**Background**
Packaging plants mould epoxy over strips of chips, and the cap comes out thicker than the package allows. They need an automatic grinder that takes strips from a magazine, thins the cap, washes, dries and inspects each strip, and puts it back in a magazine. We build process equipment for this trade. We have a machine shop, sheet-metal and welding bays, an assembly hall, and foundries, moulders, platers, electronics assemblers and component dealers within reach.

**Goals**
- At least 40 strips an hour; strips are 240 x 74 x 1 mm.
- Finished thickness within ±10 µm.
- Abrasive speed at least 45 m/s, with up to 300 N of grinding force.
- Room for three full magazines waiting and three finished.
- No door that gives reach of the wheel opens before it has stopped, even if power fails.

**Constraints**
- 30 machines a year.
- Installed, at most 3.6 m long, 1.65 m deep, 2.5 m high and 3,500 kg. No transport unit longer than 2.7 m.
- Clean room at 20 to 25 °C. Slurry and mist stay inside; a blocked drain must not wet the floor.
- Supply: three-phase 380 V, 50 Hz, at most 16 kW.
- Air at 0.5 to 0.7 MPa and deionised water at 0.3 MPa, both G1/2; cooling water at 20 °C, G1/4; drains for 38 mm tube; exhaust duct 100 mm.
- The customers' magazines are 250 mm long, 84 wide and 135 high, about 2 kg full. They have twenty slots 75 mm wide at 6 mm pitch, the first 9 mm above the sole. A groove 10.2 mm wide and 2.5 deep runs along the sole.

## Design

**What the strip asks of the machine**

Forty strips an hour leaves 90 s for one strip, or 180 s for a pair. A ±10 µm band is narrow beside thermal growth: a metre of cast iron grows about 11 µm for each kelvin, and the room may drift by five. Thickness therefore has to be measured against the surface that holds the strip, and not inferred from the feed position.

**Getting the cut right**

1. **One wheel, two strips.** Separate roughing and finishing spindles would suit the cut. But a second 7.5 kW spindle lifts the 14 kW load to about 23 kW, above the 16 kW limit. Its column, feed and spindle would also add an estimated 540 kg to 3,100 kg, above 3,500. So one spindle does both cuts, and the chuck holds two strips to share the cycle.

2. **Wheel over the chuck's centre.** The stones run on a 240 mm circle that crosses the centre of a turning chuck. The strips' farthest corner lies √(120² + 80²) = 144 mm out, within the circle's reach. At 4,000 rpm the inner edge of the stones runs at π × 0.236 × 4,000 / 60 = 49 m/s.

3. **Spindle.** The water-cooled motor is built in, and its cooling carries heat away from the column. A preloaded 7012 pair takes the cut at the nose; a 6008 under a wave spring guides the top. Motor torque is 7,500 / 419 = 18 N m, or 149 N at the stones.

4. **Water to the stones.** A rotary union on the spindle would add a rubbing seal under water pressure at 4,000 rpm. Instead, a fixed port in the nose cap feeds an open groove in the wheel mount. The groove's outer wall leans inward, so rotation drives the water down to twelve 4 mm holes.

5. **Vacuum chuck.** Each strip lies on a porous alumina plate of 236 x 70 mm and overlaps it by 2 mm all round, which seals the edge. At -90 kPa the hold is 0.236 × 0.070 × 90,000 = 1,490 N. With friction of 0.2 that resists 297 N, twice the stones' rated 149 N but 1.3 times the 225 N of the motor's 27 N m peak, so the wet friction is to be tested. Each strip has its own vacuum passage through the hollow shaft, so one can be released alone.

6. **Chuck drive and tilt.** A 750 W servo drives the chuck by a 20:112 toothed belt, up to 3,000 × 20 / 112 = 536 rpm. Three threaded posts on a 224 mm circle set the tilt. The wheel then grinds the chuck in place.

7. **Measuring.** Four probes come down with the chuck at rest: one on the ceramic frame as reference, three on the strip. Half a turn brings the other strip under them.

8. **Feed.** A braked 750 W servo on a 5 mm lead screw gives 0.9 × 750 / 0.25 = 2,700 N. The stroke is 120 mm and ends 10 mm below the chuck's face, so worn stones and the bare chuck can still be reached.

**Bringing strips to a wet machine and back dry**

9. **The chuck comes out to the picker.** Lifting the wheel instead would need about 250 mm, because the picker's head and upright stand 247 mm above its pad. The table slides 307 mm back, and the strip then lies 188 mm clear of the wheel's edge.

10. **Two pickers.** One picker would need 1,287 mm of travel and would carry slurry back to the magazine. The wet picker serves transfer table, sponge roller, chuck and spinner. The dry one serves rails, transfer table and spinner, and carries the inspection camera. The spinner turns at 2,000 rpm, which puts about 540 g on the strip's ends.

11. **One overhanging beam.** A leg inside the grinder would stand in the wet area and tie the cabinets together. The 100 x 200 x 6 mm beam overhangs instead. Allowing 100 N for the picker 650 mm past the leg, it bends 100 × 650³ / (3 × 210,000 × 17.9 million) = 0.002 mm, taken as fixed at the leg; the leg's flex and the beam's twist come on top.

12. **Magazines.** A paddle pushes them against two stops. The lift's fork has a 10 mm key for the sole groove, and a padded cylinder clamps the magazine from above. Finished magazines go on an upper shelf, where each new one pushes the others forward.

**Keeping vibration, water and hands apart**

13. **Two cabinets.** A single 3.24 m cabinet breaks the 2.7 m transport limit. Handler and grinder have frames of their own and meet through two rubber buffers. The grinder stands on four 1,000 kg damping mounts, the handler on six levelling feet.

14. **Chamber and pan.** Clear and steel walls, lids and two shutters enclose the cut, and a mist collector draws on it. In the pan a level switch sits 28 mm above the floor, an overflow pipe opens at 36 mm, and the coaming round the table's way is 63 mm high at its lowest. Leak sensors watch the trays below.

15. **Guards.** The hatch, the side doors, the lower panels round the wheel and the handler's clear, control, window and rear doors have spring-locked guards. With mere switches on the handler's doors, only the chamber's walls, its loose lids and two shutters without locks would stand between an open door and the turning wheel. One standstill relay releases the guards of both cabinets; two cores in the docking coupling take its signal to the handler.

**Making thirty a year**

- **Bed, column, slider:** GJL-300 cast from foam patterns, which suit thirty sets and the cored cells. On bed and column, pads 5 mm proud keep the scraping to the seats.
- **Frames:** sawn S235 tube, mostly 50 x 50 x 3, with 100 x 100 x 10 bearers under the bed; welded and powder coated.
- **Panels and steel doors:** 2 mm DC01, laser-cut and folded, without dedicated tools. Fixed panels screw on from inside.
- **Spindle and chuck parts:** stainless steel, turned, with shaft and housing seats ground. The chuck table's 6 mm passages run 190 mm in from the rim, so they are gun drilled and plugged.
- **Chuck ceramics:** pressed, fired and lapped.
- **Wet sheet parts:** 304, welded and passivated. The clear guards are PET, bent hot where they fold.
- **Handler plates:** mostly milled or laser-cut aluminium, anodised.
- **Bought:** bearings, guides, ball screws, servos, actuators, cylinders, valves, pumps, wheel, drives, safety relays and screens.

**Order of assembly**

1. Weld and coat the grinder frame; fit the cubicle gear and services.
2. Lower in the bed; fit table, pan and chuck.
3. Bolt on the column; fit feed, spindle, wheel, gauge and chamber.
4. Build the handler with its gantry and slide it up to the grinder, the beam entering first.
5. Pipe and wire the handler to the grinder; fit panels, steel doors and roofs; wire the console and the door switches, and fit the clear doors and signal towers last.
6. Set the tilt, grind the chuck, zero the probes and teach the pickers.

**Check against the brief**

- 40 strips an hour: to be tested, with the halts for loading counted in, since the wheel has to run down for each.
- ±10 µm: to be tested, with the room at 20 and at 25 °C. The probes repeat within 0.5 µm, but the stiffness from wheel to chuck is unproven.
- 45 m/s: met, 49 m/s at the stones' inner edge.
- 300 N grinding force: to be tested for deflection; feed thrust is 2,700 N.
- Magazines: met. Five fit below (420 mm in 435) and at least four above (336 mm in 472).
- Doors: met but for the handler's two lower panels. Springs keep the guards of the grinder and of the handler's doors locked, also without power, and the standstill relay frees them only when the wheel is at rest. Loading magazines and clearing a jam in the handler wait until the wheel has run down. The lower panels have no such locks. Whether the wheel can be reached from there, past the main deck, has to be worked out before release, or they need the same locks.
- Size: met, within 3.26 x 1.49 x 2.25 m, against 3.6 x 1.65 x 2.5.
- Transport: met. The handler is the longer unit, 2.42 m with its beam and lid shutter, against 2.7.
- Mass: met on the 3,100 kg dry estimate; 15 kg of water in the pan and 20 kg of magazines keep it under 3,500.
- Power: met. During a cut the table stands and the feed creeps. Spindle, chuck and handler motors take (7.5 + 0.75 + 2.3) / 0.8 = 13.2 kW at an assumed 80% efficiency, and the rest about 0.9: 14 of 16 kW.
- Service connections and magazine fit: met, with G1/2 for air and water, G1/4 for cooling, 38 mm drain pipes, a 100 mm exhaust spigot and a 10 x 2 mm key for the sole's groove.
- 30 machines a year: not shown; the hours per machine in each bay have still to be worked out.
- Slurry and mist: to be tested. While grinding, the lids leave 24 mm round the spindle's boss, 40 mm before the slider's plate and up to 46 mm beside the gauge's stem, and extraction must hold the mist there.
- Blocked drain: missed at the spinner. The pan has a level switch and an overflow pipe, but the spinner's bowl has neither, and would spill through its central opening into the handler's base and on to the floor. The spin plate's skirt turns 4 mm above the bowl's floor, and could fling deeper water into that opening well before the bowl is full. Before the design is released, the bowl needs a sump at its drain, with a level switch in it that shuts off the spinner's water. The sump's depth, its room beside the spinner's lift and the switch's cable have still to be worked out; the model has neither sump nor switch yet.

**Trade-offs I accept**

- The chuck's inertia is an estimated 150 times the motor's, so it needs slow ramps.
- The wet picker's long screw limits it to 500 mm/s, against 800 for the dry one.
- At its rated force the paddle loads its guide with 75 N × 0.28 m = 21 N m, against a rating of 25. The cylinder's 100 N peak would give 28, so this one stays open: before release its air needs a regulator at 0.4 MPa, for 80 N and 22 N m, which the model lacks. The stalled paddle is then still to be tested.
- One wheel grade must serve both roughing and finishing.

design.py (build123d, millimetres) builds the pieces and their assembly, and ends with product, the parts list, where each made piece names the folder of its shop programs. Part 1 of 9:

FILE: design.py
"""Automatic thinning grinder for moulded substrate strips: a handler cabinet on the left, a grinder on the right."""
import math
from collections import defaultdict, namedtuple
from contextlib import contextmanager
from itertools import count, cycle

from build123d import *


def grid(dx, dy, x=0, y=0):
    """The corners of a rectangle about (x, y); a side of 0 leaves a pair."""
    return sorted({(x + i * dx / 2, y + j * dy / 2) for i in (-1, 1) for j in (-1, 1)})


def row(count, pitch, middle=0):
    return [middle + pitch * (k - (count - 1) / 2) for k in range(count)]


def ring(circle, count, start=0):
    turns = [math.radians(start + 360 * k / count) for k in range(count)]
    return [(circle / 2 * math.cos(a), circle / 2 * math.sin(a)) for a in turns]


def grown(size, by):
    return size[0] + 2 * by, size[1] + 2 * by


# ---------------------------------------------------------------- sizes: cabinets
LENGTH, DEPTH, HEIGHT = 3240, 1400, 2000
SPLIT_X = 1800  # the handler ends and the grinder begins
SKIRT_Z, FRAME_TOP, EAVES_Z = 100, 1992, 1991
SHEET, GAP, SKIN, DOOR_DEEP, WRAP = 2, 2, 25, 22, 49  # panel sheet, seam, depths of the folded edges
ROOF_SHEET, ROOF_LIP = 3, 8
TUBE, DECK_TUBE, BASE_TUBE, BEARER_TUBE = (50, 50, 3), (50, 50, 6), (50, 100, 5), (100, 100, 10)
HALF = TUBE[0] / 2
INSET = SKIN + HALF  # from the skin's face to the middle of a post

# seams of the front, from the left and from the floor
BAY_X, PIER_X, WINDOW_X, JAMB_X, CONSOLE_X = 315, 886, 975, 1712, 2845
PLINTH_Z, SILL_Z, WAIST_Z, CONTROL_Z, HEADER_Z = 457, 536, 847, 1219, 1825
MEET_X = 520  # where the two clear doors meet
# seams of the right end and the back
SIDE_DOOR_Z, SIDE_POST_Y, CUBICLE_Y, CUBICLE_TOP = 1150, 900, 1130, 1794
FRONT_Y, REAR_Y = INSET, DEPTH - INSET
HANDLER_X, GRINDER_X = (INSET, SPLIT_X - INSET), (SPLIT_X + INSET, LENGTH - INSET)
LOADER_RAIL_Z, WAIST_RAIL_Z, HATCH_RAIL_Z, TOP_RAIL_Z = 465, WAIST_Z - HALF, (1365, 1748), FRAME_TOP - HALF
HANDLER_FLOOR_Z, GRINDER_FLOOR_Z = SKIRT_Z + TUBE[1], SKIRT_Z + BASE_TUBE[1]
BEARER_X, DECK_BEARER_Y = (2040, 2570, 3020), (450, 950, REAR_Y)
DOCK_BUFFER, DOCK_Z = (40, 2 * SKIN), 760  # rubber keeps the cabinets in line and their vibrations apart

HANDLER_FOOT_PLATE, GRINDER_FOOT_PLATE = (184, 100, 12), (135, 150, 20)
FOOT_NUT = (36, 12)  # M24, ISO 4035
FOOT_OFFSET, MOUNT_OFFSET = 42, (17.5, 45)  # of the stud from the middle of a corner plate
MID_FOOT_X, MOUNT_X, MOUNT_STUD = 936, (1910, GRINDER_X[1]), 20
MOUNT_LOCK = (8, 20)  # a set screw from the plate's inner edge locks the stud
DRIP_TRAY, LEAK_SENSOR, LEAK_SENSOR_AT, TRAY_PLUG_Y = (BEARER_X[1] - BEARER_X[0], REAR_Y - FRONT_Y, 3), (36, 16), (2320, 1070), 140

FAN, FAN_PITCH, FAN_BORE = (120, 120, 25), 105, 112
COLUMN_U = 158  # middle of the left column
FRONT_FAN_Z, SIDE_FAN_Z, SIDE_FAN_Y = (605, 865, 1851), (925, 1387, 1849), 1265
SMALL_SCREEN, SMALL_GLASS, SMALL_CUT = (272, 218), (214, 161), (256, 202)
LARGE_SCREEN, LARGE_GLASS, LARGE_CUT = (342, 272), (313, 244), (326, 256)
LEFT_SCREEN_AT, DOOR_SCREEN_AT, CONSOLE_U, CONSOLE_SCREEN_Z = (COLUMN_U, 1425), (622, 1420), 3043, 1403
FASCIA, FASCIA_AT = (410, 384), (596, 1438)
METER_CUT = (27, 27)
SWITCH_U = 439
METERS_AT = [(u, z) for z in (1608, 1555) for u in (SWITCH_U, *(499 + 49 * k for k in range(6)))]
BUTTON_HOLE = 22.3  # IEC 60947-5-1, 22 mm
DOOR_BUTTONS_AT = [(DOOR_SCREEN_AT[0] + 52 * k, 1285) for k in range(-2, 3)]
DOOR_STOP_AT, POWER_AT = (SWITCH_U, 1463), (SWITCH_U, 1376)
CONSOLE_BUTTON_Z = 1225
CONSOLE_BUTTONS_AT = [(2936 + 50 * k, CONSOLE_BUTTON_Z) for k in range(4)]  # the last is the buzzer
CONSOLE_STOP_AT = (3154, CONSOLE_BUTTON_Z)
BREAKER_FLAP, BREAKER_FLAP_AT, FLAP_PULL_UP = (174, 130), (COLUMN_U, 1021), 33
KEY_FLAP, KEY_FLAP_AT, KEY_HANDLE_UP = (358, 158), (CONSOLE_U, 1092), 45
KEY_HINGES, FLAP_STOP = 280, (230, 16, 170, SHEET)  # between the hinges
HATCH, HATCH_AT, CORNER = (686, 380), (2324, 1556), 14
HANDLER_WINDOW, HANDLER_WINDOW_AT = (530, 304), (1345, 1070)
GRINDER_WINDOW, GRINDER_WINDOW_AT = (686, 372), (HATCH_AT[0], 1098)
BEVEL, BEZEL_DEEP, PANE_LAP, PANE, GASKET = 20, 20, 20, 5, 2
BEZEL = [(-PANE_LAP, 0), (0, 0), (BEVEL, BEZEL_DEEP - 2), (BEVEL, BEZEL_DEEP), (-PANE_LAP, BEZEL_DEEP)]
STILE, STILE_SHEET = 28, 2
LATCH, LATCH_CUT, LATCH_THROW = (102, 54), (90, 42), 18
KEEPER, KEEPER_SHEET, KEEPER_AT, BOLT_TIP, BOLT_GAP = (40, 44), 6, (68, 22), 60, 0.5  # places from the middle of the latch and behind the skin
WELD_BASE, WELD_STUD, STUD_FLANGE, WELD_PLAY = (16, 1), (4, 12), (5.5, 1), 0.8  # holes are so much wider for what is welded on
LOW_LATCH_Z, LATCH_Z, HATCH_LATCH_Z, SIDE_LATCH_Z = 278, 635, 1696, 1081
LATCHES_AT = {
    "Loader access panel": [(445, LOW_LATCH_Z), (756, LOW_LATCH_Z)],
    "Handler access panel": [(1059, LATCH_Z), (1627, LATCH_Z)],
    "Grinder access panel": [(2029, LATCH_Z), (2616, LATCH_Z)],
    "Hatch": [(2147, HATCH_LATCH_Z), (2470, HATCH_LATCH_Z)],
    "Side access panel": [(238, SIDE_LATCH_Z), (712, SIDE_LATCH_Z)],
}
HANDLE, HANDLE_PITCH, BAR_PITCH = (22, 96, 26), 84, 80
CONTROL_HANDLE_AT, WINDOW_HANDLE_AT, CLEAR_HANDLE_U, CLEAR_HANDLE_Z = (843, 1520), (1680, 1336), 65, 877
PULL_INSET, SIDE_PULL_Z = 44, 1625
TOWERS_AT, TOWER_STEM, TOWER_TIER = [(200, 58), (3128, 58)], 150, 35
HINGE_SET, PANE_HINGE_SET, FLAP_HINGE_SET, HINGE_END = 7, 3, (3, 4.8), 120  # of a hinge's axis from the edge, face and end of its door
DOOR_SWING, CLEAR_SWING, FLAP_SWING, KEY_SWING, CUBICLE_SWING = 105, 135, 92, 90, (150, 115)
CUBICLE_HINGE_SET, CUBICLE_HINGE_END, HINGE_LUG = 5, 56, (24, 65, 20)  # the left cubicle door hangs on two lugs of the grinder's post
BOND_SET, BOND_Z, BOND_LOOP = 110, 420, 130  # a door's earth stud: from its hinged edge, its height, and the loop of its wire
LOCK_PIN, LOCK_KEY = (6, 14), (8, 13)  # a guard lock's pin; the hole for its release key, and how far this lies from the pin
FLAP_POCKET, ISOLATOR, ISOLATOR_DROP = (200, 186, DOOR_DEEP), (72, 45, 60), 26  # behind the breaker flap
EXHAUST_AT, EXHAUST_D = (2900, 880), 100

FRONT = Location(Plane((0, 0, 0), (1, 0, 0), (0, -1, 0)))  # on each face: u to the right, v up, w outward
RIGHT = Location(Plane((LENGTH, 0, 0), (0, 1, 0), (1, 0, 0)))
REAR = Location(Plane((0, DEPTH, 0), (-1, 0, 0), (0, 1, 0)))
LEFT = Location(Plane((0, 0, 0), (0, -1, 0), (-1, 0, 0)))


class Panel(namedtuple("Panel", "face u0 u1 z0 z1 deep", defaults=[(SKIN,) * 4])):
    """A folded panel between four seams of a face; deep: its left, right, lower and upper edge."""
    size = property(lambda p: (p.u1 - p.u0 - GAP, p.z1 - p.z0 - GAP))
    middle = property(lambda p: ((p.u0 + p.u1) / 2, (p.z0 + p.z1) / 2))
    place = property(lambda p: p.face * Pos(*p.middle))

    def own(self, *spots):
        return [(u - self.middle[0], z - self.middle[1]) for u, z in spots]


EDGE = GAP / 2
LOW, HIGH = SKIRT_Z - EDGE, HEIGHT + EDGE
WRAP_LEFT, WRAP_RIGHT, DOOR = (WRAP, SKIN, SKIN, SKIN), (SKIN, WRAP, SKIN, SKIN), (DOOR_DEEP,) * 4
SIDE_MEET_Y, REAR_MEET_X, CUBICLE_MEET_X = (FRONT_Y + SIDE_POST_Y) / 2, (BAY_X + HANDLER_X[1]) / 2, (SPLIT_X + LENGTH) / 2
CUBICLE_DOOR_WIDE, CUBICLE_PROUD = 709, DOOR_DEEP + 1
PANELS = {
    "Screen panel": Panel(FRONT, -EDGE, BAY_X, CONTROL_Z, HIGH, WRAP_LEFT),
    "Breaker panel": Panel(FRONT, -EDGE, BAY_X, PLINTH_Z, CONTROL_Z, WRAP_LEFT),
    "Plinth panel": Panel(FRONT, -EDGE, BAY_X, LOW, PLINTH_Z, WRAP_LEFT),
    "Handler header": Panel(FRONT, BAY_X, SPLIT_X, HEADER_Z, HIGH),
    "Control door": Panel(FRONT, BAY_X, PIER_X, CONTROL_Z, HEADER_Z, DOOR),
    "Left clear door": Panel(FRONT, BAY_X, MEET_X, SILL_Z, CONTROL_Z),
    "Right clear door": Panel(FRONT, MEET_X, PIER_X, SILL_Z, CONTROL_Z),
    "Sill panel": Panel(FRONT, BAY_X, PIER_X, PLINTH_Z, SILL_Z),
    "Loader access panel": Panel(FRONT, BAY_X, PIER_X, LOW + EDGE, PLINTH_Z),
    "Pier cover": Panel(FRONT, PIER_X, WINDOW_X, WAIST_Z, HEADER_Z),
    "Window door": Panel(FRONT, WINDOW_X, JAMB_X, WAIST_Z, HEADER_Z, DOOR),
    "Jamb cover": Panel(FRONT, JAMB_X, SPLIT_X, WAIST_Z, HEADER_Z),
    "Handler access panel": Panel(FRONT, PIER_X, SPLIT_X, LOW + EDGE, WAIST_Z),
    "Grinder header": Panel(FRONT, SPLIT_X, CONSOLE_X, HEADER_Z, HIGH),
    "Grinder front panel": Panel(FRONT, SPLIT_X, CONSOLE_X, WAIST_Z, HEADER_Z),
    "Grinder access panel": Panel(FRONT, SPLIT_X, CONSOLE_X, LOW + EDGE, WAIST_Z),
    "Console panel": Panel(FRONT, CONSOLE_X, LENGTH + EDGE, LOW, HIGH, WRAP_RIGHT),
    "Front side door": Panel(RIGHT, FRONT_Y, SIDE_MEET_Y, SIDE_DOOR_Z, EAVES_Z, DOOR),
    "Rear side door": Panel(RIGHT, SIDE_MEET_Y, SIDE_POST_Y, SIDE_DOOR_Z, EAVES_Z, DOOR),
    "Side access panel": Panel(RIGHT, FRONT_Y, SIDE_POST_Y, LOW + EDGE, SIDE_DOOR_Z),
    "Side panel": Panel(RIGHT, SIDE_POST_Y, CUBICLE_Y, LOW, EAVES_Z),
    "Fan panel": Panel(RIGHT, CUBICLE_Y, DEPTH + EDGE, LOW, EAVES_Z, WRAP_RIGHT),
    "Cubicle door": Panel(REAR * Pos(0, 0, CUBICLE_PROUD), -CUBICLE_MEET_X - CUBICLE_DOOR_WIDE, -CUBICLE_MEET_X, SKIRT_Z + GAP, CUBICLE_TOP, DOOR),
    "Service panel": Panel(REAR, -GRINDER_X[1], -GRINDER_X[0], CUBICLE_TOP, EAVES_Z),
    "Joint cover": Panel(REAR, -GRINDER_X[0], -HANDLER_X[1], LOW, EAVES_Z, (SKIN, *DOOR[1:])),  # on the grinder, and clear of the handler's post
    "Rear door": Panel(REAR, -HANDLER_X[1], -REAR_MEET_X, SKIRT_Z + GAP, EAVES_Z, DOOR),
    "Rear corner panel": Panel(REAR, -BAY_X, EDGE, LOW, EAVES_Z, WRAP_RIGHT),
    "End door": Panel(LEFT, -REAR_Y, -DEPTH / 2, SKIRT_Z + GAP, EAVES_Z, DOOR),
}
PANELS["Switch door"] = PANELS["Cubicle door"]  # the same blank, with a hole for the main switch
HINGE_LUGS_AT = [(GRINDER_X[0] - HALF - HINGE_LUG[0] / 2, z) for z in row(2, PANELS["Switch door"].size[1] - 2 * CUBICLE_HINGE_END, PANELS["Switch door"].middle[1])]

# ---------------------------------------------------------------- sizes: grinder
WHEEL_D, STONE_CIRCLE, STONE, STONES, WHEEL_SPIGOT, WHEEL_BOLTS = 250, 240, (4, 26, 6), 24, 150, 200
SPINDLE_X, GRIND_Y, NOSE_Z = 2417, 350, 1115  # the spindle's heights count from the lower end of its housing
CHUCK_X = SPINDLE_X - STONE_CIRCLE / 2  # the stones cross the chuck's centre
SPINDLE_D, SPINDLE_LONG, SPINDLE_FLANGE, SPINDLE_BOLTS, NOSE_CAP, NOSE_BOLTS = 145, 400, (215, 25), 190, 20, 120
NECK_D, MOUNT_D, MOUNT_TOP, MOUNT_FLANGE, WHEEL_TOP, WHEEL_HIGH = 50, 240, -40, 17, -78, 21
WATER_CIRCLE, NOSE_PORTS = 108, (180, 270)  # grinding water and seal air
WHEEL_WATER_BORE = 7  # the grinding water's passages in the manifold, its valve and the nose cap
WEEP_HOLE, PRY_HOLE = (3, 5), (8, 6)  # in the housing: diameter and height; in the nose cap's rim: diameter and depth
NOSE_DRAIN = ring(80, 1, 105)  # from the floor of the nose cap's cup, out over the wheel mount's hub
SHAFT_END, SHAFT_KEY, KEYWAY_DEEP, WATER_GROOVE = (40, -70), (8, 12, 22), 3.3, (16, 3)  # key to DIN 6885
GROOVE_LIP, GROOVE_ANGLE, WATER_HOLES = 10, 76, (4, 12)  # the groove's outer wall leans inward, and flings the water down to the holes at its foot
GROOVE_FOOT = WATER_CIRCLE + WATER_GROOVE[0] + 2 * GROOVE_LIP / math.tan(math.radians(GROOVE_ANGLE))
STATOR, WINDING, STATOR_Z, ROTOR_BORE, SHRINK = (120, 70, 150), 22, 440, 50, 0.05
LEAD_OUTLET, LEAD_RADIUS = (18, 10, 7), 50  # potted on the end winding
JACKET, JACKET_FLANGE, JACKET_BOLTS, TOP_CAP = (165, 136, 230), 16, 151, 36
GALLERY, GALLERY_DEEP, WATER_GAP = (26, 66), 3.5, 0.5  # from each end of the cooling sleeve
TOP_BEARING_Z = SPINDLE_LONG + JACKET[2] + 10
BEARINGS = {"7012 DB": (60, 95, 36), "7014": (70, 110, 20), "7204 DB": (20, 47, 28), "6008": (40, 68, 15), "6004": (20, 42, 12)}  # bore, outside, width; DB: a matched pair, back to back
K5, SLIP, RELIEF = 0.01, 0.04, 4  # a shaft's seat over its bearing's bore, ISO 286 k5; a spigot under its bore; the width of a thread's relief
CIRCLIP, CIRCLIP_GROOVE, JOURNAL_END = (20, 1.2, 2.6, 4), (19, 1.3), 4  # DIN 471: shaft, thickness, back, lugs; the journal beyond its bearing
NOSE_SPIGOT, CLAMP_GAP = 10, 0.4  # a cap bears on the outer rings, and stays clear of the housing when they are 0.3 under their width, ISO 492
SPINDLE_THREAD, SPINDLE_COLLAR, SPINDLE_BORE = (60, 2, -5, NOSE_SPIGOT - RELIEF), (70, 10), 86  # threads: size, pitch, from, to
SPINDLE_SHOULDER = NOSE_SPIGOT + BEARINGS["7012 DB"][2]
NOSE_TAPER, BALANCE_HOLES = 1 / 10, ring(226, 12, 15)  # taper 1:10, ISO 666; M5 for balancing screws
SPINDLE_EYES, TABLE_EYES = ring(116, 2), ring(320, 2, 125)  # threads for swivel eye bolts
SEAL, SLEEVE_PIN, TOP_CAP_RIM, TOP_CAP_ROOM, SPIGOT = (72, 8), (4, 12, 128), 16, 30, 4

CHUCK, CHUCK_TURN = (380, 42), 75  # the table's diameter and height; the angle of its strips to x
STRIP, TABLE_SPIGOT = (240, 74, 1), (60, 6)
CHUCK_FRAME, POROUS, PAD_PITCH = (280, 84, 18), (236, 70, 6), 86
BED_HIGH, BED_X, BED_Y, BED_WING, BED_WALL, PAD_HIGH = 460, (-250, 263), (-260, 690), (713, 240), 25, 5  # about the chuck's axis
BED_LUG, BED_BOLTS = (70, 80, 35), [(-277, -150), (-277, 600), (290, 645), (740, -150), (740, 150)]
BED_ROOF, WING_ROOF = 32, 40  # from the seats down to the cells
TROUGH, TROUGH_Y, TROUGH_DRAIN = (110, 110), (-110, 660), 40  # for the chuck's motor and union
BED_TOP = GRINDER_FLOOR_Z + BED_HIGH
COLUMN_X, COLUMN, COLUMN_TOP_DEEP, COLUMN_FOOT, COLUMN_RIBS = 2630, (330, 320, 1140), 200, (390, 450, 45), (340, 720)
COLUMN_BOLTS = [(x, y) for x in row(3, 150, 175) for y in row(2, 390)]
SLIDER_Z, SLIDER_PLATE, SLIDER_BOSS = 1460, (50, 310, 360), 200
RAIL, RAIL_PITCH, BLOCK, BLOCK_HOLES, BLOCK_SPAN, BUFFER, BUFFER_STUD = (28, 26), 80, (100, 60, 45), 40, 260, (30, 40), (10, 13)  # size 30 guides
SCREW_D, SCREW_DROP, BALL_NUT, NUT_BLOCK, DRIVE_HOUSING, TAIL_BLOCK, BEARING_CAP = 25, 45, (40, 50, 62, 10, 51), (60, 76, 78), (112, 88, 87), (25, 88, 75), (72, 8, 60)
Way = namedtuple("Way", "span gauge offset nut housing tail lead")  # travel, between the rails, the screw's side, and places along it
TABLE_WAY, FEED_WAY = Way((-40, 360), 360, -102, -110, 315, -190, 10), Way((-40, 80), 240, 0, 80, 220, 0, 5)
CARRIAGE, CARRIAGE_Y, CARRIAGE_CORNER = (420, 440, 40), 40, 10
MOTOR_PLATE, MOTOR_SLOT, MOTOR_BOLTS = (160, 82, 10), (18, 9), 130  # it slides in its seat to tighten the belt
MOTOR_NOTCH, MOTOR_SEAT, MOTOR_NOTCH_Y = (100, 132, 9), (MOTOR_PLATE[0] + 0.4, 132, 9), 220  # both run out at the rear edge
CARRIAGE_TOP = BED_TOP + BLOCK[2] + CARRIAGE[2]  # the chuck's heights count from here
TILT_CIRCLE, TILT_HIGH = 224, 95
TILT_POSTS, KEY_HOLE, KEY_HOLE_AT = ring(TILT_CIRCLE, 3, 30), 8, ring(TILT_CIRCLE, 1, 70)[0]  # a key reaches the posts' screws through the chuck table
CHUCK_HOUSING, CHUCK_HOUSING_Z, CHUCK_FLANGE, CHUCK_HEAD, CHUCK_SEAT, CHUCK_BOLTS = (150, 100), 50, (260, 25), (160, 13), 175, 130
CHUCK_BEARING_TOP = CHUCK_HOUSING[1] - 2  # the upper bearing is sunk, and runs clear under the table deck
TILT_THREAD, POST_THREAD, POST_FLATS, O_RING_GROOVE = (24, 1.5, -26, 26), (10, 1.5, -15, -3), 22, 2.3
BELT_PITCH, BELT_TEETH, BELT_CENTRES, BELT_WIDE, PULLEY_Z, PULLEY_HIGH = 5, (112, 20), 201.5, 15, 6, 28  # belt 760-5M
CHUCK_THREAD = (70, 2, PULLEY_Z + PULLEY_HIGH, CHUCK_HOUSING_Z - RELIEF)
PULLEY_D, BELT_GROOVE = [teeth * BELT_PITCH / math.pi for teeth in BELT_TEETH], (3.2, 2.2)
V_RING = (80, 6, 6.8, 9)  # V-80A: shaft, height of its section, width of its body, fitted width
ZONE_BORE, ZONE_Z, CHUCK_PIPE, PIPE_TOP = 6, {1: 30, -1: 13}, (8, 6, 189), 26  # each strip has a vacuum passage: one through the pipe, one round it
UNION, UNION_PORTS, UNION_PORT, UNION_STAY = (50, -31, 30), (135, 90), (40, -22), (225, 42)  # diameter and ends; turns, reach and height of its ports; turn and radius of its stop pin
TABLE_DECK, TABLE_DECK_DEEP, DECK_UPSTAND = (440, 340, 3), 30, (320, 317, 18)
TABLE_DECK_TOP = CARRIAGE_TOP + CHUCK_HOUSING_Z + CHUCK_HOUSING[1] + TABLE_DECK[2]
PAN, PAN_AT, PAN_Z, PAN_POSTS = (690, 952, 100), (2230, 555), 800, grid(470, 760, CHUCK_X, 560)
COAMING, COAMING_Y, COAMING_END, COVER, COVER_SKIRT, COVER_END = (300, 830, 63), 510, 5, (380, 24), 36, 4
COVER_LONG = [COAMING[1] / 2 - TABLE_DECK[1] / 2 + side * (COAMING_Y - GRIND_Y) for side in (-1, 1)]
FEED_COVER, FEED_COVER_LIP, FEED_COVER_SCREWS = (SLIDER_PLATE[1], 22, 80), (12, 26), 160  # width, depth of the folds, length; its upper and lower lip
SPLASH_WALL, SPLASH_SHEET, SPLASH_Y, SPLASH_Z, RINSE_BAR, RINSE_TAIL, RINSE_AT = (880, 340, 20), 3, 591, 1030, (16, 9, 640), 8, (555, 1020)
GUARD_X, GUARD_TOP, GUARD_SHEET, GUARD_BEND = 1903, 1290, 3, 10  # the clear walls of the grinding chamber
SPRAY_GUARD, GUARD_SCREW = (46, PAN[1] - 2 * SHEET, GUARD_TOP - PAN_Z - SHEET), (20, 880)
FRONT_GUARD, FRONT_GUARD_AT = (640, 75), (PAN_AT[0] + PAN[0] / 2 - 5, PAN_AT[1] - SPRAY_GUARD[1] / 2 + GUARD_SHEET + 1)  # its two legs and its corner
LID_SHEET, LID_X, LID_Y, LID_TAB = 6, (1893, 2590), (77, 385, 1031), 30  # tabs on the walls locate the lids
GUARD_TABS, FRONT_TABS = (130, 340, 440, 960), (2000, 2480)
GAUGE_PASS, BOSS_PASS, SLIDER_PASS, PICKER_PASS = ((2120, 2240), (320, 410)), ((2303, 2600), (236, 464)), ((2495, 2600), (187, 513)), ((1880, 2410), (700, 830))  # through the lids
PAN_WALL_X, PAN_WALL_Y = 2585, 515  # the face and the front end of its wing on the splash wall
SHUTTER, SHUTTER_X, SHUTTER_RAIL_Z = (300, 62, 378, 4), GUARD_X - 4, 845
LID_SHUTTER, LID_SHUTTER_AT = (530, 155, 40, 4), (2155, 686, GUARD_TOP + LID_SHEET + GAP)  # over the picker's slot in the lid
PICKER_GATE, PICKER_GATE_Y, LEAD_GATE = (250, 330), 735, (30, 92)  # notches in the walls for the wet picker and the wash motor's lead
DRAIN, DRAIN_AT = (38, 35, 690), (1930, 960)
OVERFLOW_AT, OVERFLOW_HIGH, STRAINER_BAR = (DRAIN_AT[0], 890), 36, 3  # a standpipe keeps the slurry under the coaming's edge
PAN_SWITCH_Y, PAN_SWITCH_HIGH, WELD_SOCKET = 990, 28, (20, 7)
DRESSER_AT, DRESS_STONE, DRESSER_PLATE = (185, 130), (50, 6), 8  # from the chuck's axis
GAUGE_X, PROBE_PITCH, PROBE_PLATE, PROBE_PLATE_Z, GAUGE_STEM = 2187, 26, (108, 68, 14), 1016, (84, 36, 270)
PLUNGER, PROBE_RANGE = (4, 18), 5  # its diameter and its reach under the probe plate
PROBE_THREAD, PROBE_NUT = (8, 0.75), (12, 4)  # a thin nut locks each probe at its height
MEASURING_TURN = 24  # of the strips to x: the outer probe stands on the chuck frame and three on a strip
GAUGE_ARM, GAUGE_ARM_Z, GAUGE_OUTRIGGER = (610, 100, 30), 1360, (70, 100, 110)
WASH_AT, WASH_ROLLER, WASH_BRACKET = (1960, 975), (50, 90), (70, 60, 205, 4)
SERVICE_FLOOR, SERVICE_AT, AIR_BRACKET, AIR_AT = (590, 350, 6), (2865, 775), (290, 700, 60, 4), (2995, 785)
SERVICE_TOP, AIR_WINDOW, AIR_WINDOW_Z = GRINDER_FLOOR_Z + SERVICE_FLOOR[2], (220, 60), (255, 620)
SERVICE_CORNER, SERVICE_RIM, STANDPIPE, STANDPIPE_HIGH, STANDPIPE_AT, SERVICE_SENSOR_AT = 25, (20, SHEET, 1), (*DRAIN[:2], 104), 8, (2812, 900), (3100, 922)  # the floor is a tray that overflows into the drain
FLOW_METER, FLOW_METER_AT = (30, 110, 30), (672, 345)  # on the air bracket, in the grinding water's line
GUTTER, GUTTER_AT, GUTTER_FALL = (56, 330, 30), (1955, 540), 6  # from under the docking coupling to the drip tray
COLLECTOR, MIST_INLET, MIST_Z, MIST_SPIGOT, MIST_BEND, MIST_WALL = (280, 280, 380), (-70, -70), 1100, (EXHAUST_D, EXHAUST_D - 4, 50), 150, 3
ISLAND, ISLAND_VALVES, DUMP_VALVE = (260, 80, 32), row(14, 16), (80, 30, 60)
CHUCK_VALVE, COOLANT_AT, BULKHEADS, DOCK_COUPLING = (90, 50, 30), grid(0, 44, 3125, 648), (20, 60), (30, 170, 40)
CARRIAGE_WINDOW, CARRIAGE_WINDOW_AT = (140, 50, 12), (-47, 115)
RISER, RISER_AT, LOOP_Y, SOCKET_CIRCLE = (700, 120, 40, 3), (2770, 1430), 585, 114
FEED_BRACKET = [(105, -250, 8), (145, -250, 8), (145, 30, 8), (265, 170, 8), (265, 310, 8), (205, 310, 8), (105, 100, 8)]
SEPARATOR, MANIFOLD, MANIFOLD_PORTS, VALVE_PORTS = (120, 6, 320), (200, 50, 40), row(4, 40), [(0, 0), (0, -13)]
VALVE_BORES = (4, 4, WHEEL_WATER_BORE, 4)  # spinner, chuck backflush, wheel, rinse
DRAIN_PUMP, DRAIN_PUMP_AT, DRAIN_PORTS, DRAIN_PORT_Z = (64, 70, 70), (27, 105), row(2, 40), 22

# energy chains: width, height and bend radius; for each, the travel toward its bend and away from it
CHAIN, CHAIN_LINK, CHAIN_CHEEK, CHAIN_TONGUE = (54, 35, 75), 46, 6, (44, 6)
CHAIN_TRAVEL, CHAIN_HIGH = {"Table": (-TABLE_WAY.span[0], TABLE_WAY.span[1])}, CHAIN[1] + 2 * CHAIN[2]
TABLE_CHAIN_AT, TABLE_SHELF, TABLE_SHELF_Y, CHAIN_BRACKET = (1985, 340, 600), (780, 150, 50, 3), 615, (70, 130, 75, 4)

# guided air cylinders: width, thickness, length without the stroke, stroke, between the guide rods
Ram = namedtuple("Ram", "wide thick short stroke rods")
SHORT_RAM, PUSH_RAM, GAUGE_RAM, SPIN_RAM = Ram(64, 33, 33, 20, 48), Ram(64, 33, 33, 100, 48), Ram(93, 42, 38, 20, 70), Ram(93, 42, 38, 50, 70)
LID_RAM = PUSH_RAM._replace(stroke=150)
RAM_PLATE, RAM_HOLES = 12, grid(24, 18)
# servo motors: flange, length, pilot, bolt circle, screw, shaft, shaft's length
Servo = namedtuple("Servo", "flange long pilot circle screw shaft out")
SERVOS = {
    "Servo 750": Servo(80, 135, 70, 90, 6, 19, 35), "Brake servo 750": Servo(80, 170, 70, 90, 6, 19, 35),
    "Servo 400": Servo(60, 110, 50, 70, 5, 14, 30), "Brake servo 400": Servo(60, 145, 50, 70, 5, 14, 30),
    "Servo 100": Servo(40, 85, 30, 46, 4, 8, 25), "Brake servo 100": Servo(40, 120, 30, 46, 4, 8, 25),
}
SERVO_FLANGE, SERVO_SOCKETS = 8, (24, 25, 26, 50)  # the sockets' block, and its ends from the motor's back
SEALED_SERVO = "Servo 750"  # the two motors under the pan have moulded-in cables in place of plugs

# ---------------------------------------------------------------- sizes: handler
LINE_Y, PASS_Z = 700, 990  # the strips' line, and their underside on it
MAGAZINE_X, RAILS_X, TRANSFER_X, SPINNER_X, WET_X = 700, 1010, 1330, 1610, 1710
HANDLER_FLOOR = (1740, 1240, 2)
LOADER_DECK, MAIN_DECK = (616, 1140, 10), (908, 1240, 15)
LOADER_AT, MAIN_AT = (601, 650), ((PIER_X + HANDLER_X[1]) / 2, DEPTH / 2)
LOADER_TOP, MAIN_TOP = LOADER_RAIL_Z + HALF + LOADER_DECK[2], WAIST_Z + MAIN_DECK[2]
MAGAZINE, SLOTS, SLOT_PITCH, SLOT, FIRST_SLOT, MAGAZINE_ROOM = (250, 84, 135), 20, 6, (75, 3.6), 9, (69, 127)
RACK_SIDE, RACK_Y, RACK_WINDOW, SHELF, SHELF_DEEP, SHELF_Z = (470, 504, 10), 315, (190, 170), (260, 500, 3), 42, (725, 1002)
SHELF_Y, SHELF_NOTCH, PICK_UP_Y = RACK_Y + (SHELF[1] - RACK_SIDE[0]) / 2, 126, 510  # the fork rises through the notch, under the first magazine
PADDLE_Y, PADDLE_STROKE, PADDLE_HIGH, RODLESS = 125, 370, 270, (32, 30, 40, 70)  # cylinder: width, height, top and length of its slider
BAY_LINER, BAY_LINER_Y = (590, 560, 24, SHEET), 325  # length, height, foot, sheet
SENSOR, MAGAZINE_SENSOR_AT, STRIP_SENSOR_AT = (8, 1, 30), (589, 490), (1102, 716)  # M8 x 1 barrel, IEC 60947-5-2
FORK, FORK_Z, LIFT_PLATE, LIFT_SLIDER_Z = (180, MAGAZINE[1], 10), 1012, (120, 310, 12), 960
LIFT_SPAN, REACH_SPAN, MAST, MAST_FOOT, MAST_GUSSET, CLAMP_PAD = (-300, 0), (-200, 10), (110, 470, 20), (110, 116, 15), (80, 300, 12), (60, 28, 3)
CLAMP_SPARE, FORK_KEY, MAGAZINE_GROOVE = 5, (10, 2), (10.2, 2.5, 1)  # stroke left with the pad on the magazine; the fork's key enters the groove (width, depth, lead-in) in its sole
PUSHER_X, PUSHER_POST, PUSHER_BLADE = 315, (80, 40), (32, 3, 110)
BLADE_OUTLINE = [(side * v, *rest) for side in (1, -1) for v, *rest in [(15, 0), (15, 6), (PUSHER_BLADE[1] / 2, 6, 3), (PUSHER_BLADE[1] / 2, PUSHER_BLADE[2])][::side]]
STRIP_RAIL, RAIL_GAP, RAIL_STAND, RAIL_STAND_PITCH, RAIL_SCREW_Z = (350, 12, 66), 68, (24, 68, 100), 250, 946
STRIP_LIFT, STRIP_LIFT_Z, LIFT_BRACKET = (200, 50, 8), 978, (130, 90, 12)
SHUTTLE_AT, SHUTTLE_SPAN, SHUTTLE_ARM, GRIPPER, JAW_LONG, JAW_GAP = (1175, 790), (-317, 8), (44, 8), (44, 24, 16), 21, 4
JAW_DROP, JAW_RAMP, SHUTTLE_GRIP = 0.3, (9, 2.5), -312
TRANSFER_TABLE = (244, 78, PASS_Z - MAIN_TOP - RAIL_STAND[2])
BOWL, BOWL_MOUTH, CHIMNEY, BOWL_DRAIN = (290, 287, 119), 266, (60, 56, 60), (-60, -80)
NOZZLE_RADIUS, NOZZLE_HIGH, NOZZLE_DIP, NOZZLE_JET = BOWL_MOUTH / 2 + 6.5, 9, 21, 1.2  # the jets dip to the middle of the lowered plate
COUPLING_KEY_HOLE = (14, -62, 29.5)  # diameter, turn and height: in line with the clamp screw of the upper hub
SPIN_PLATE, SPIN_Z, QUILL, QUILL_FLANGE, SPIN_RAM_Y, SPIN_CARRIER = (258, 10), 940, (52, 203), (100, 8, 86), 110, (104, 190, 12)
QUILL_Z, QUILL_BEARINGS = WAIST_Z - SPIN_RAM.short - 2 * SPIN_RAM.stroke - RAM_PLATE, (63, QUILL[1] - 12)
SPIN_HUB, GAP_SEAL = (40, 28), (25, 14, 40)  # the seal's diameter and its ends over the lower bearing
SPIN_SKIRT, SPIN_SPIGOT = (70, 64, 63), (9, 14)  # the skirt laps the chimney also when the plate is lifted; its spigot's ends under the plate's face
SPIN_THREAD = (16, 1.5, SPIN_Z - QUILL_Z - SPIN_HUB[1] + 3, SPIN_Z - QUILL_Z - 12)
BEAM, BEAM_X, BEAM_Z, BEAM_PAD, LEG, LEG_X, LEG_FOOT = (100, 200, 6), (930, 2400), 1440, (190, 15), (100, 100, 5), (1040, 1660), (170, 150, 16)
DRY_SPAN, WET_SPAN, PICK_SPAN, PICK_Z, PICK_SLIDER_Z = (-10, 610), (-400, 600), {"Wet": (-45, 55), "Dry": (-35, 65)}, 1020, 1230  # each stroke runs past its stations
PICKER_CARRIAGE, PICKER_CARRIAGE_Z, PICKER_BRACKET, CHAIN_SIDES = (100, 420, 12), 1350, (96, 160, 192, 4), {"Wet": 1, "Dry": -1}
CHAIN_TRAVEL.update(Wet=(WET_SPAN[1], -WET_SPAN[0]), Dry=(-DRY_SPAN[0], DRY_SPAN[1]))
PICKER_PLATE_Y, PICKER_PLATE_THICK, DRY_PLATE, DRY_SLOT, WET_PLATE, PICKER_GUSSET = 762, 12, (200, 170), (54, 66), (116, 170), (90, 140, 8)
HEAD, HEAD_PLATES, HEAD_PAD, LOAD_CELL, HEAD_YOKE, ROTARY, PICKER_FOOT = (250, 80), (6, 10), (236, 66, 3), (32, 20), (110, 50, 8), (92, 50, 34), (116, 92, 12)
PICKER_FOOT_Z = PICK_Z + HEAD_PAD[2] + sum(HEAD_PLATES) + LOAD_CELL[1] + HEAD_YOKE[2] + ROTARY[2]
SUCKERS = [(u, v) for u in row(8, 28) for v in row(2, 36)]
CAMERA_OFFSET, CAMERA_ARM, HEAD_PIN = -140, 8, (6, 40)
# screw actuators: width, wall, floor, rail's height, axis, slider's top and length, screw, fixing screw, slider's holes
Guide = namedtuple("Guide", "wide wall floor rail axis top slider screw bolt holes")
LARGE_GUIDE, SMALL_GUIDE, MOTOR_BRACKET = Guide(86, 10, 12, 44, 32, 65, 80, 15, 6, 46), Guide(60, 7, 9, 30, 22, 45, 56, 12, 5, 30), 60
Actuator = namedtuple("Actuator", "guide span lead servo")
ACTUATORS = {
    "Reach": Actuator(LARGE_GUIDE, REACH_SPAN, 10, "Servo 400"), "Lift": Actuator(LARGE_GUIDE, LIFT_SPAN, 10, "Brake servo 400"),
    "Dry": Actuator(LARGE_GUIDE, DRY_SPAN, 20, "Servo 400"), "Wet": Actuator(LARGE_GUIDE, WET_SPAN, 20, "Servo 400"),
    "Shuttle": Actuator(SMALL_GUIDE, SHUTTLE_SPAN, 10, "Servo 100"), "Pick": Actuator(SMALL_GUIDE, PICK_SPAN["Wet"], 10, "Brake servo 100"),
}
CARRIAGE_FACE_Y = PICKER_PLATE_Y + SMALL_GUIDE.top
BEAM_FACE_Y = CARRIAGE_FACE_Y + PICKER_CARRIAGE[2] + LARGE_GUIDE.top

# ---------------------------------------------------------------- sizes: electrics
CUBICLE_FLOOR, CUBICLE_FLOOR_Y, MAINS_Y = (1288, 218, 4), 1215, 1190
CUBICLE_SIDE, CUBICLE_SIDE_OUT = (REAR_Y - CUBICLE_Y - TUBE[0], TOP_RAIL_Z - HALF - GRINDER_FLOOR_Z, SHEET), 6  # between the joint cover's screws and the gear plate, welded from outside
CUBICLE_WALL, GRINDER_PLATE, HANDLER_PLATE = (1350, 1740, 3), (1350, 1560, 3), (1320, 1780, 3)
DIN_RAIL, DUCT, DUCT_SLOT, BOARD, BOARD_SEAT = (1000, 35, 7.5), (1100, 60, 60), (14, 20), (160, 100, 1.6), 18  # top hat rail, IEC 60715
CABLE_SLOT, WALL_SLOTS, PLATE_SLOTS, HANDLER_SLOTS = (120, 50, 20), [(2935, 870), (2910, 960), (3095, 1860)], [(-390, -130), (-390, -40)], [(60, 194), (-200, 194), (-500, 194), (560, -420)]
SWITCH_KNOB, SWITCH_REACH = 64, DEPTH + CUBICLE_PROUD - CUBICLE_Y - HALF - GRINDER_PLATE[2]  # the main switch's knob; from the gear plate to the door's face
DECK_SLOT, REAR_RAIL_Z = (0, 360), (WAIST_RAIL_Z, 1280)
WALL_Y, WALL_Z = CUBICLE_Y - HALF - CUBICLE_WALL[2], (GRINDER_FLOOR_Z + TOP_RAIL_Z - HALF) / 2
BOARD_CORNER, PLUG_COLUMNS, PLUG_ROW, D_SUB_SCREWS = 2, row(4, 34), 40, 63.5  # D-sub 37, IEC 60807-3
INPUT_PLUGS, OUTPUT_PLUGS = ("J3", "J4", "J5", "J6"), ("J7", "J8", "J9")  # four channels each; J1 is the supply, J2 the controller
BOARD_PLUGS = {"J2": (0, 0), **{ref: (u, v) for refs, v in ((INPUT_PLUGS, PLUG_ROW), (("J1", *OUTPUT_PLUGS), -PLUG_ROW)) for ref, u in zip(refs, PLUG_COLUMNS)}}
RAIL_GEAR = {  # width, height, depth, pitch of the terminals
    "Main switch": (72, 85, 75, 18), "Breaker": (54, 85, 70, 18), "Spindle breaker": (54, 85, 70, 18), "Contactor": (55, 85, 95, 11), "Safety relay": (135, 90, 115, 5),
    "Power supply": (60, 90, 125, 10), "Controller": (200, 80, 80, 5), "Terminal strip": (216, 50, 45, 6), "Standstill relay": (45, 90, 115, 7),
}
PLATE_GEAR = {"Inverter": (160, 280, 160, 14), "Mains filter": (70, 250, 90, 12), "Large drive": (70, 170, 160, 7), "Small drive": (90, 160, 150, 4)}
CONTROL_GEAR = "Board carrier", "Controller", "Safety relay", "Terminal strip", "Power supply"
MAINS_X, MAINS_U, BUS_Z = 1925, 630, 720  # where the mains cable enters, and rises on the gear plate; the height of the lines along the cubicle wall
DOCK_BOND_Y, DOCK_BOND_Z = 1040, 300  # the handler's second earth conductor runs here, from the grinder's base to the back of its gear plate
TOP, BOTTOM, BUS_SOCKETS = 1, -1, (-20, 10)  # a unit's two rows of terminals; heights of the two RJ45 on a drive's face
CONTROLLER_SOCKETS, BOARD_PLUG_HIGH = (60, 0, -20, -40, -60, -80), (19, 42)  # its D-sub and five RJ45; the tops of a terminal plug and the D-sub over the board
RISER_TIES, RAM_PORTS, COLLAR, LEAD_PITCH, CORNER_CUT, PLUG_STUB = (1130, 1230, 1490, 1740), 18, 5, 1.2, 4, 45
RECESSES = {"Mini-Fit 2x3": (12.4, 8, 9), "Micro-Fit 2x3": (9, 6, 6), "RJ45": (11.9, 6.9, 13), "USB-A": (12.5, 5.1, 12), "D-sub 37": (55.4, 8, 6), "pluggable 5.08 2": (10.4, 7, 8)}
WIRES = {0.5: 2.1, 1: 2.6, 1.5: 3.2, 2.5: 3.6, 4: 4.2, 6: 4.8, 10: 6.1}  # H07V-K: outside diameters
NET_COLOURS, CORE_COLOURS = {"PE": "green-yellow", "N": "blue", "MAIN_N": "blue", "HANDLER_N": "blue", "GND": "white"}, ("brown", "black", "grey", "red", "violet", "pink", "orange", "yellow")
TIE_BRIDGE, FASCIA_BRIDGES, DOOR_BRIDGES = (16, 50, 5), [(470, 1510), (470, 1420)], [(374, 1600, 0), (470, 1675, -90), (570, 1675, -90)]  # for the harness on the control door: places, turns
TIE_HOLES, TIE_GAP = (6, 16), 0.5  # a cable tie goes through two holes: their diameter and pitch; its strap under the bundle
RAIL_TIES = (515, 700)  # on the inner faces of the handler's rear rails, beside the holes for the panels' screws
TIE_TONGUE, TIE_TONGUE_Y = (24, 10), 130  # on each side of a picker's bracket, in line with its chain
REACH = {  # from a socket's mouth or a terminal to the free cable
    "fitting": 0, "lead": 0, "open": 0, "solder": 1, "ferrule": 5, "ring": 11, "JST": 3, "Micro-Fit": 8, "Mini-Fit": 11, "pluggable": 10,
    "RJ45": 22, "USB-A": 24, "M5": 24, "M8": 30, "D-sub": 34, "M12": 40, "M17": 52, "M23": 64,
}
CABLES = {  # outside diameters
    "5x6": 15, "5x1": 7.2, "3x1.5": 7.1, "2x0.75": 5.6, "2x0.25": 4.2, "3x0.14": 3.5, "37x0.14": 9.5, "4x0.25": 4.8, "5x0.25": 5.2, "6x0.25": 5.6,
    "4x4 screened": 11.9, "6x0.5 screened": 7.2, "4x0.5 screened": 6.2, "4x0.14 screened": 4.4, "2x0.14 screened": 3.9, "Cat6": 5.5, "USB": 3.5,
}

# ---------------------------------------------------------------- sizes: fastenings
PITCH = {3: 0.5, 4: 0.7, 5: 0.8, 6: 1, 8: 1.25, 10: 1.5, 12: 1.75, 16: 2, 20: 2.5, 24: 3}
CLEARANCE = {3: 3.4, 4: 4.5, 5: 5.5, 6: 6.6, 8: 9, 10: 11, 12: 13.5, 16: 17.5}
CAP_HEAD = {3: (5.5, 2.5), 4: (7, 3), 5: (8.5, 4), 6: (10, 5), 8: (13, 6), 10: (16, 8), 12: (18, 10), 16: (24, 14)}  # ISO 4762: head, key
BUTTON_HEAD = {4: (7.6, 2.2, 2.5), 5: (9.5, 2.75, 3), 6: (10.5, 3.3, 4)}  # ISO 7380: head, height, key
COUNTERBORE = {3: 6.5, 4: 8, 5: 10, 6: 11, 8: 15, 10: 18, 12: 20, 16: 26}
SCREW_LENGTHS = {3: (12,), 4: (10, 16), 5: (8, 10, 16, 40), 6: (12, 16, 25), 8: (20, 25, 40, 90), 10: (16, 30, 55), 12: (25,), 16: (65,)}  # those that the shop stocks
APPROACH, SPOT_FACE = 0.2, 2  # a drill starts this far above its face; the depth of a seat in a cast face
PORT_SEAT = (16, 1.5)  # spot face of a port M10 x 1, ISO 9974
X, Y, Z = Vector(1, 0, 0), Vector(0, 1, 0), Vector(0, 0, 1)
CUT = Mode.SUBTRACT
MIDDLE = [(0, 0)]


# ---------------------------------------------------------------- features
def slab(size, z0, z1, spots=MIDDLE, r=0, mode=Mode.ADD, plane=Plane.XY):
    """A rectangle at each spot, with corners of radius r, extruded from z0 to z1."""
    with BuildSketch(plane.offset(z0)) as outline:
        with Locations(*spots):
            RectangleRounded(size[0], size[1], r) if r else Rectangle(size[0], size[1])
    extrude(outline.sketch, z1 - z0, dir=plane.z_dir, mode=mode)


def block(xs, ys, zs, r=0, mode=Mode.ADD):
    slab((abs(xs[1] - xs[0]), abs(ys[1] - ys[0])), *zs, [(sum(xs) / 2, sum(ys) / 2)], r, mode)


def disc(d, z0, z1, spots=MIDDLE, mode=Mode.ADD, plane=Plane.XY):
    """A circle at each spot, extruded from z0 to z1."""
    with BuildSketch(plane.offset(z0)) as outline:
        with Locations(*spots):
            Circle(d / 2)
    extrude(outline.sketch, z1 - z0, dir=plane.z_dir, mode=mode)


def hexagon(flats, z0, z1, spots=MIDDLE, mode=Mode.ADD, plane=Plane.XY):
    with BuildSketch(plane.offset(z0)) as outline:
        with Locations(*spots):
            RegularPolygon(flats / 2, 6, major_radius=False)
    extrude(outline.sketch, z1 - z0, dir=plane.z_dir, mode=mode)


def profile(corners, plane):
    """A closed outline through corners (u, v) or (u, v, radius)."""
    with BuildSketch(plane) as outline:
        Polygon(*[c[:2] for c in corners], align=None)
        for u, v, radius in (c for c in corners if len(c) == 3):
            fillet(outline.vertices().sort_by_distance((u, v, 0))[0], radius)
    return outline.sketch


def prism(corners, z0, z1, mode=Mode.ADD, plane=Plane.XY):
    extrude(profile(corners, plane.offset(z0)), z1 - z0, dir=plane.z_dir, mode=mode)


def turned(corners, mode=Mode.ADD):
    """Corners (diameter, z) or (diameter, z, radius), revolved about Z."""
    revolve(profile([(c[0] / 2, *c[1:]) for c in corners], Plane.XZ), Axis.Z, mode=mode)


def sleeve(outer, bore, z0, z1, mode=Mode.ADD):
    turned([(bore, z0), (outer, z0), (outer, z1), (bore, z1)], mode)


ALONG_X = Plane.YZ  # sketched in y and z
ALONG_Y = Plane.ZX  # sketched in z and x
ELEVATION = Plane.XZ  # sketched in x and z, extruded toward -y

def tray(size, deep, t=SHEET):
    """Sheet with its face on z = 0 and four edges folded down, inside radius t."""
    for plane, span, run, (first, second) in ((ELEVATION, size[0], size[1], deep[:2]), (ALONG_X, size[1], size[0], deep[2:])):
        a, b = span / 2, run / 2 - 2 * t
        far = [(a - t, -t, t), (a - t, -second), (a, -second), (a, 0, 2 * t)] if second else [(a - 2 * t, -t), (a - 2 * t, 0)]
        prism([(-a, 0, 2 * t), (-a, -first), (t - a, -first), (t - a, -t, t), *far], -b, b, plane=plane)


def channel(wide, long, deep, t=SHEET):
    """Sheet with its face on z = 0 and the two edges along y folded down."""
    half = [(wide / 2 - t, -t, t), (wide / 2 - t, -deep), (wide / 2, -deep), (wide / 2, 0, 2 * t)]
    prism(half + [(-u, *rest) for u, *rest in reversed(half)], -long / 2, long / 2, plane=ELEVATION)


def angle(wide, foot, leg, t):
    """Sheet folded once: the foot lies on z = 0 toward +y, the leg stands on y = 0."""
    prism([(0, 0, 2 * t), (foot, 0), (foot, t), (t, t, t), (t, leg), (0, leg)], -wide / 2, wide / 2, plane=ALONG_X)


# Each screw is placed once, in the layout; the pieces that it passes through and enters take their holes from there.
Fixing = namedtuple("Fixing", "at along d depth tap pitch counterbore", defaults=[0, 0, None])  # in the piece's coordinates
HOLES, SOCKETS = defaultdict(list), defaultdict(dict)


def drilled_depths(hole, box):
    """Depths of a hole's full diameter and of its tap drill; a hole that would leave a skin goes through."""
    room = sum(max((low - start) * way, (high - start) * way) for low, high, start, way in zip(box.min, box.max, hole.at, hole.along))
    drill = hole.depth + 3 * hole.pitch
    return (room, room) if hole.tap and drill + 0.3 * hole.d + 1 > room else (hole.depth, drill)


def fixing_holes(piece, part):
    """Drills, counterbores and taps the fixing holes of a piece; a bought unit also gets its ports and sockets."""
    box, cutters = part.part.bounding_box(), defaultdict(list)
    for mouth, size, insert in SOCKETS[piece].values():
        if isinstance(size, tuple):
            slab(size, -size[2], 0, mode=CUT, plane=Plane(mouth))
        else:
            disc(size + 4, -1, COLLAR, plane=Plane(mouth))
            disc(size, 0, COLLAR, mode=CUT, plane=Plane(mouth))
            if insert:
                disc(size - 3, 0, COLLAR - 1, plane=Plane(mouth))
    for hole in HOLES[piece]:
        mouth, (full, drill) = Location(Plane(hole.at, z_dir=hole.along)), drilled_depths(hole, box)
        cutters[hole.d, full].append(mouth)
        if drill > full:
            cutters[hole.d - hole.pitch, drill].append(mouth)
        if hole.counterbore:
            cutters[hole.counterbore].append(mouth)
    for (d, depth), mouths in cutters.items():
        with Locations(*[mouth * Pos(0, 0, (depth - APPROACH) / 2) for mouth in mouths]):
            Cylinder(d / 2, depth + APPROACH, mode=CUT)


def plate(piece, size, r=0, spots=MIDDLE):
    """A plain drilled plate or bar that lies on z = 0."""
    with BuildPart() as part:
        slab(size, 0, size[2], spots, r)
        fixing_holes(piece, part)
    return part.part


def bush(outer, bore, length):
    with BuildPart() as part:
        sleeve(outer, bore, 0, length)
    return part.part


# ---------------------------------------------------------------- standard parts
def make_cap_screw(d, length):
    head, key = CAP_HEAD[d]
    with BuildPart() as part:
        turned([(0, -length), (d, -length), (d, 0), (head, 0), (head, d), (0, d)])
        hexagon(key, 0.45 * d, d, mode=CUT)
    return part.part


def make_seal_screw(d, length):
    """The O-ring in the underside of its head is left off"""
    return make_cap_screw(d, length)


def make_button_screw(d, length):
    head, high, key = BUTTON_HEAD[d]
    with BuildPart() as part:
        turned([(0, -length), (d, -length), (d, 0), (head, 0), (head, 0.15 * high), (0.9 * head, 0.4 * high), (0.41 * head, high), (0, high)])
        hexagon(key, 0.4 * high, high, mode=CUT)
    return part.part


def make_set_screw(d, length):
    with BuildPart() as part:
        disc(d, -length, 0)
        hexagon(d / 2, -0.4 * length, 0, mode=CUT)
    return part.part


def make_nut(d, flats, high):
    with BuildPart() as part:
        hexagon(flats, 0, high)
        disc(d, 0, high, mode=CUT)
    return part.part


def make_pin(d, length):
    with BuildPart() as part:
        disc(d, 0, length)
        chamfer(part.edges().sort_by(Axis.Z)[-1], d / 10)
    return part.part


def make_weld_stud():
    with BuildPart() as part:
        disc(STUD_FLANGE[0], 0, STUD_FLANGE[1])
        disc(WELD_STUD[0], 0, WELD_STUD[1])
        chamfer(part.edges().sort_by(Axis.Z)[-1], 0.4)
    return part.part


def make_circlip():
    (_, thick, back, lug), bore = CIRCLIP, CIRCLIP_GROOVE[0]
    with BuildPart() as part:
        disc(bore + 2 * back - 1, 0, thick, [(-0.5, 0)])
        slab((2 * lug, 2 * lug + 1), 0, thick, [(bore / 2 - 0.5, 0)], 1.5)
        disc(bore, 0, thick, mode=CUT)
        slab((bore, 1), 0, thick, [(bore / 2, 0)], mode=CUT)
        disc(2, 0, thick, grid(0, lug + 1, bore / 2 + 1.5), CUT)
    return part.part


def circlip_groove(z):
    sleeve(CIRCLIP[0] + 1, CIRCLIP_GROOVE[0], z, z + CIRCLIP_GROOVE[1], CUT)


# ---------------------------------------------------------------- pieces: frames and feet
def member(piece):
    """A sawn hollow section along z, drilled for all the places where it is used."""
    (wide, high, wall), length = MEMBERS[piece]
    with BuildPart() as part:
        with BuildSketch():
            RectangleRounded(wide, high, 2 * wall)
            RectangleRounded(wide - 2 * wall, high - 2 * wall, wall, mode=CUT)
        extrude(amount=length)
        fixing_holes(piece, part)
    return part.part


def make_grinder_docking_post():
    return member("Grinder docking post")


def make_base_cross_rail():
    return member("Base cross rail")


def make_grinder_base_rail():
    return member("Grinder base rail")


def make_grinder_corner_post():
    return member("Grinder corner post")


def make_bed_bearer():
    return member("Bed bearer")


def make_side_post():
    return member("Side post")


def make_cubicle_post():
    return member("Cubicle post")


def make_grinder_front_rail():
    return member("Grinder front rail")


def make_side_rail():
    return member("Side rail")


def make_shutter_rail():
    return member("Shutter rail")


def make_cubicle_rail():
    return member("Cubicle rail")


def make_grinder_top_rail():
    return member("Grinder top rail")


def make_top_cross_rail():
    return member("Top cross rail")


def make_handler_corner_post():
    return member("Handler corner post")


def make_handler_base_rail():
    return member("Handler base rail")


def make_handler_docking_post():
    return member("Handler docking post")


def make_bay_post():
    return member("Bay post")


def make_bay_rail():
    return member("Bay rail")


def make_deck_cross_rail():
    return member("Deck cross rail")


def make_deck_bearer():
    return member("Deck bearer")


def make_window_rail():
    return member("Window rail")


def make_handler_top_rail():
    return member("Handler top rail")


def make_gantry_leg():
    return member("Gantry leg")


def make_gantry_beam():
    return member("Gantry beam")


def make_corner_foot_plate():
    return plate("Corner foot plate", HANDLER_FOOT_PLATE, 3)


def make_middle_foot_plate():
    return plate("Middle foot plate", HANDLER_FOOT_PLATE, 3)


def make_mount_plate():
    return plate("Mount plate", GRINDER_FOOT_PLATE, 3)


def make_hinge_lug():
    return plate("Hinge lug", HINGE_LUG)


def make_drip_tray():
    return plate("Drip tray", DRIP_TRAY, 10)


def make_leak_sensor():
    """Water runs into the channels of its sole"""
    d, high = LEAK_SENSOR
    with BuildPart() as part:
        turned([(0, 0), (d, 0), (d, high, 3), (0, high)])
        for size in ((d, 8), (8, d)):
            slab(size, 0, 1, mode=CUT)
        fixing_holes("Leak sensor", part)
    return part.part


def make_docking_buffer():
    d, long = DOCK_BUFFER
    with BuildPart() as part:
        turned([(0, 0), (d, 0), (d, 3), (d - 8, long / 2, 30), (d, long - 3), (d, long), (0, long)])
        fixing_holes("Docking buffer", part)
    return part.part


def make_levelling_foot():
    """Its lock nut is drawn up under the foot plate."""
    under = SKIRT_Z - HANDLER_FOOT_PLATE[2]
    with BuildPart() as part:
        turned([(0, 0), (112, 0), (112, 13), (96, 15), (40, 33), (0, 33)])
        hexagon(27, 33, 52)
        disc(24, 52, 135)
        hexagon(FOOT_NUT[0], under - FOOT_NUT[1], under)
    return part.part
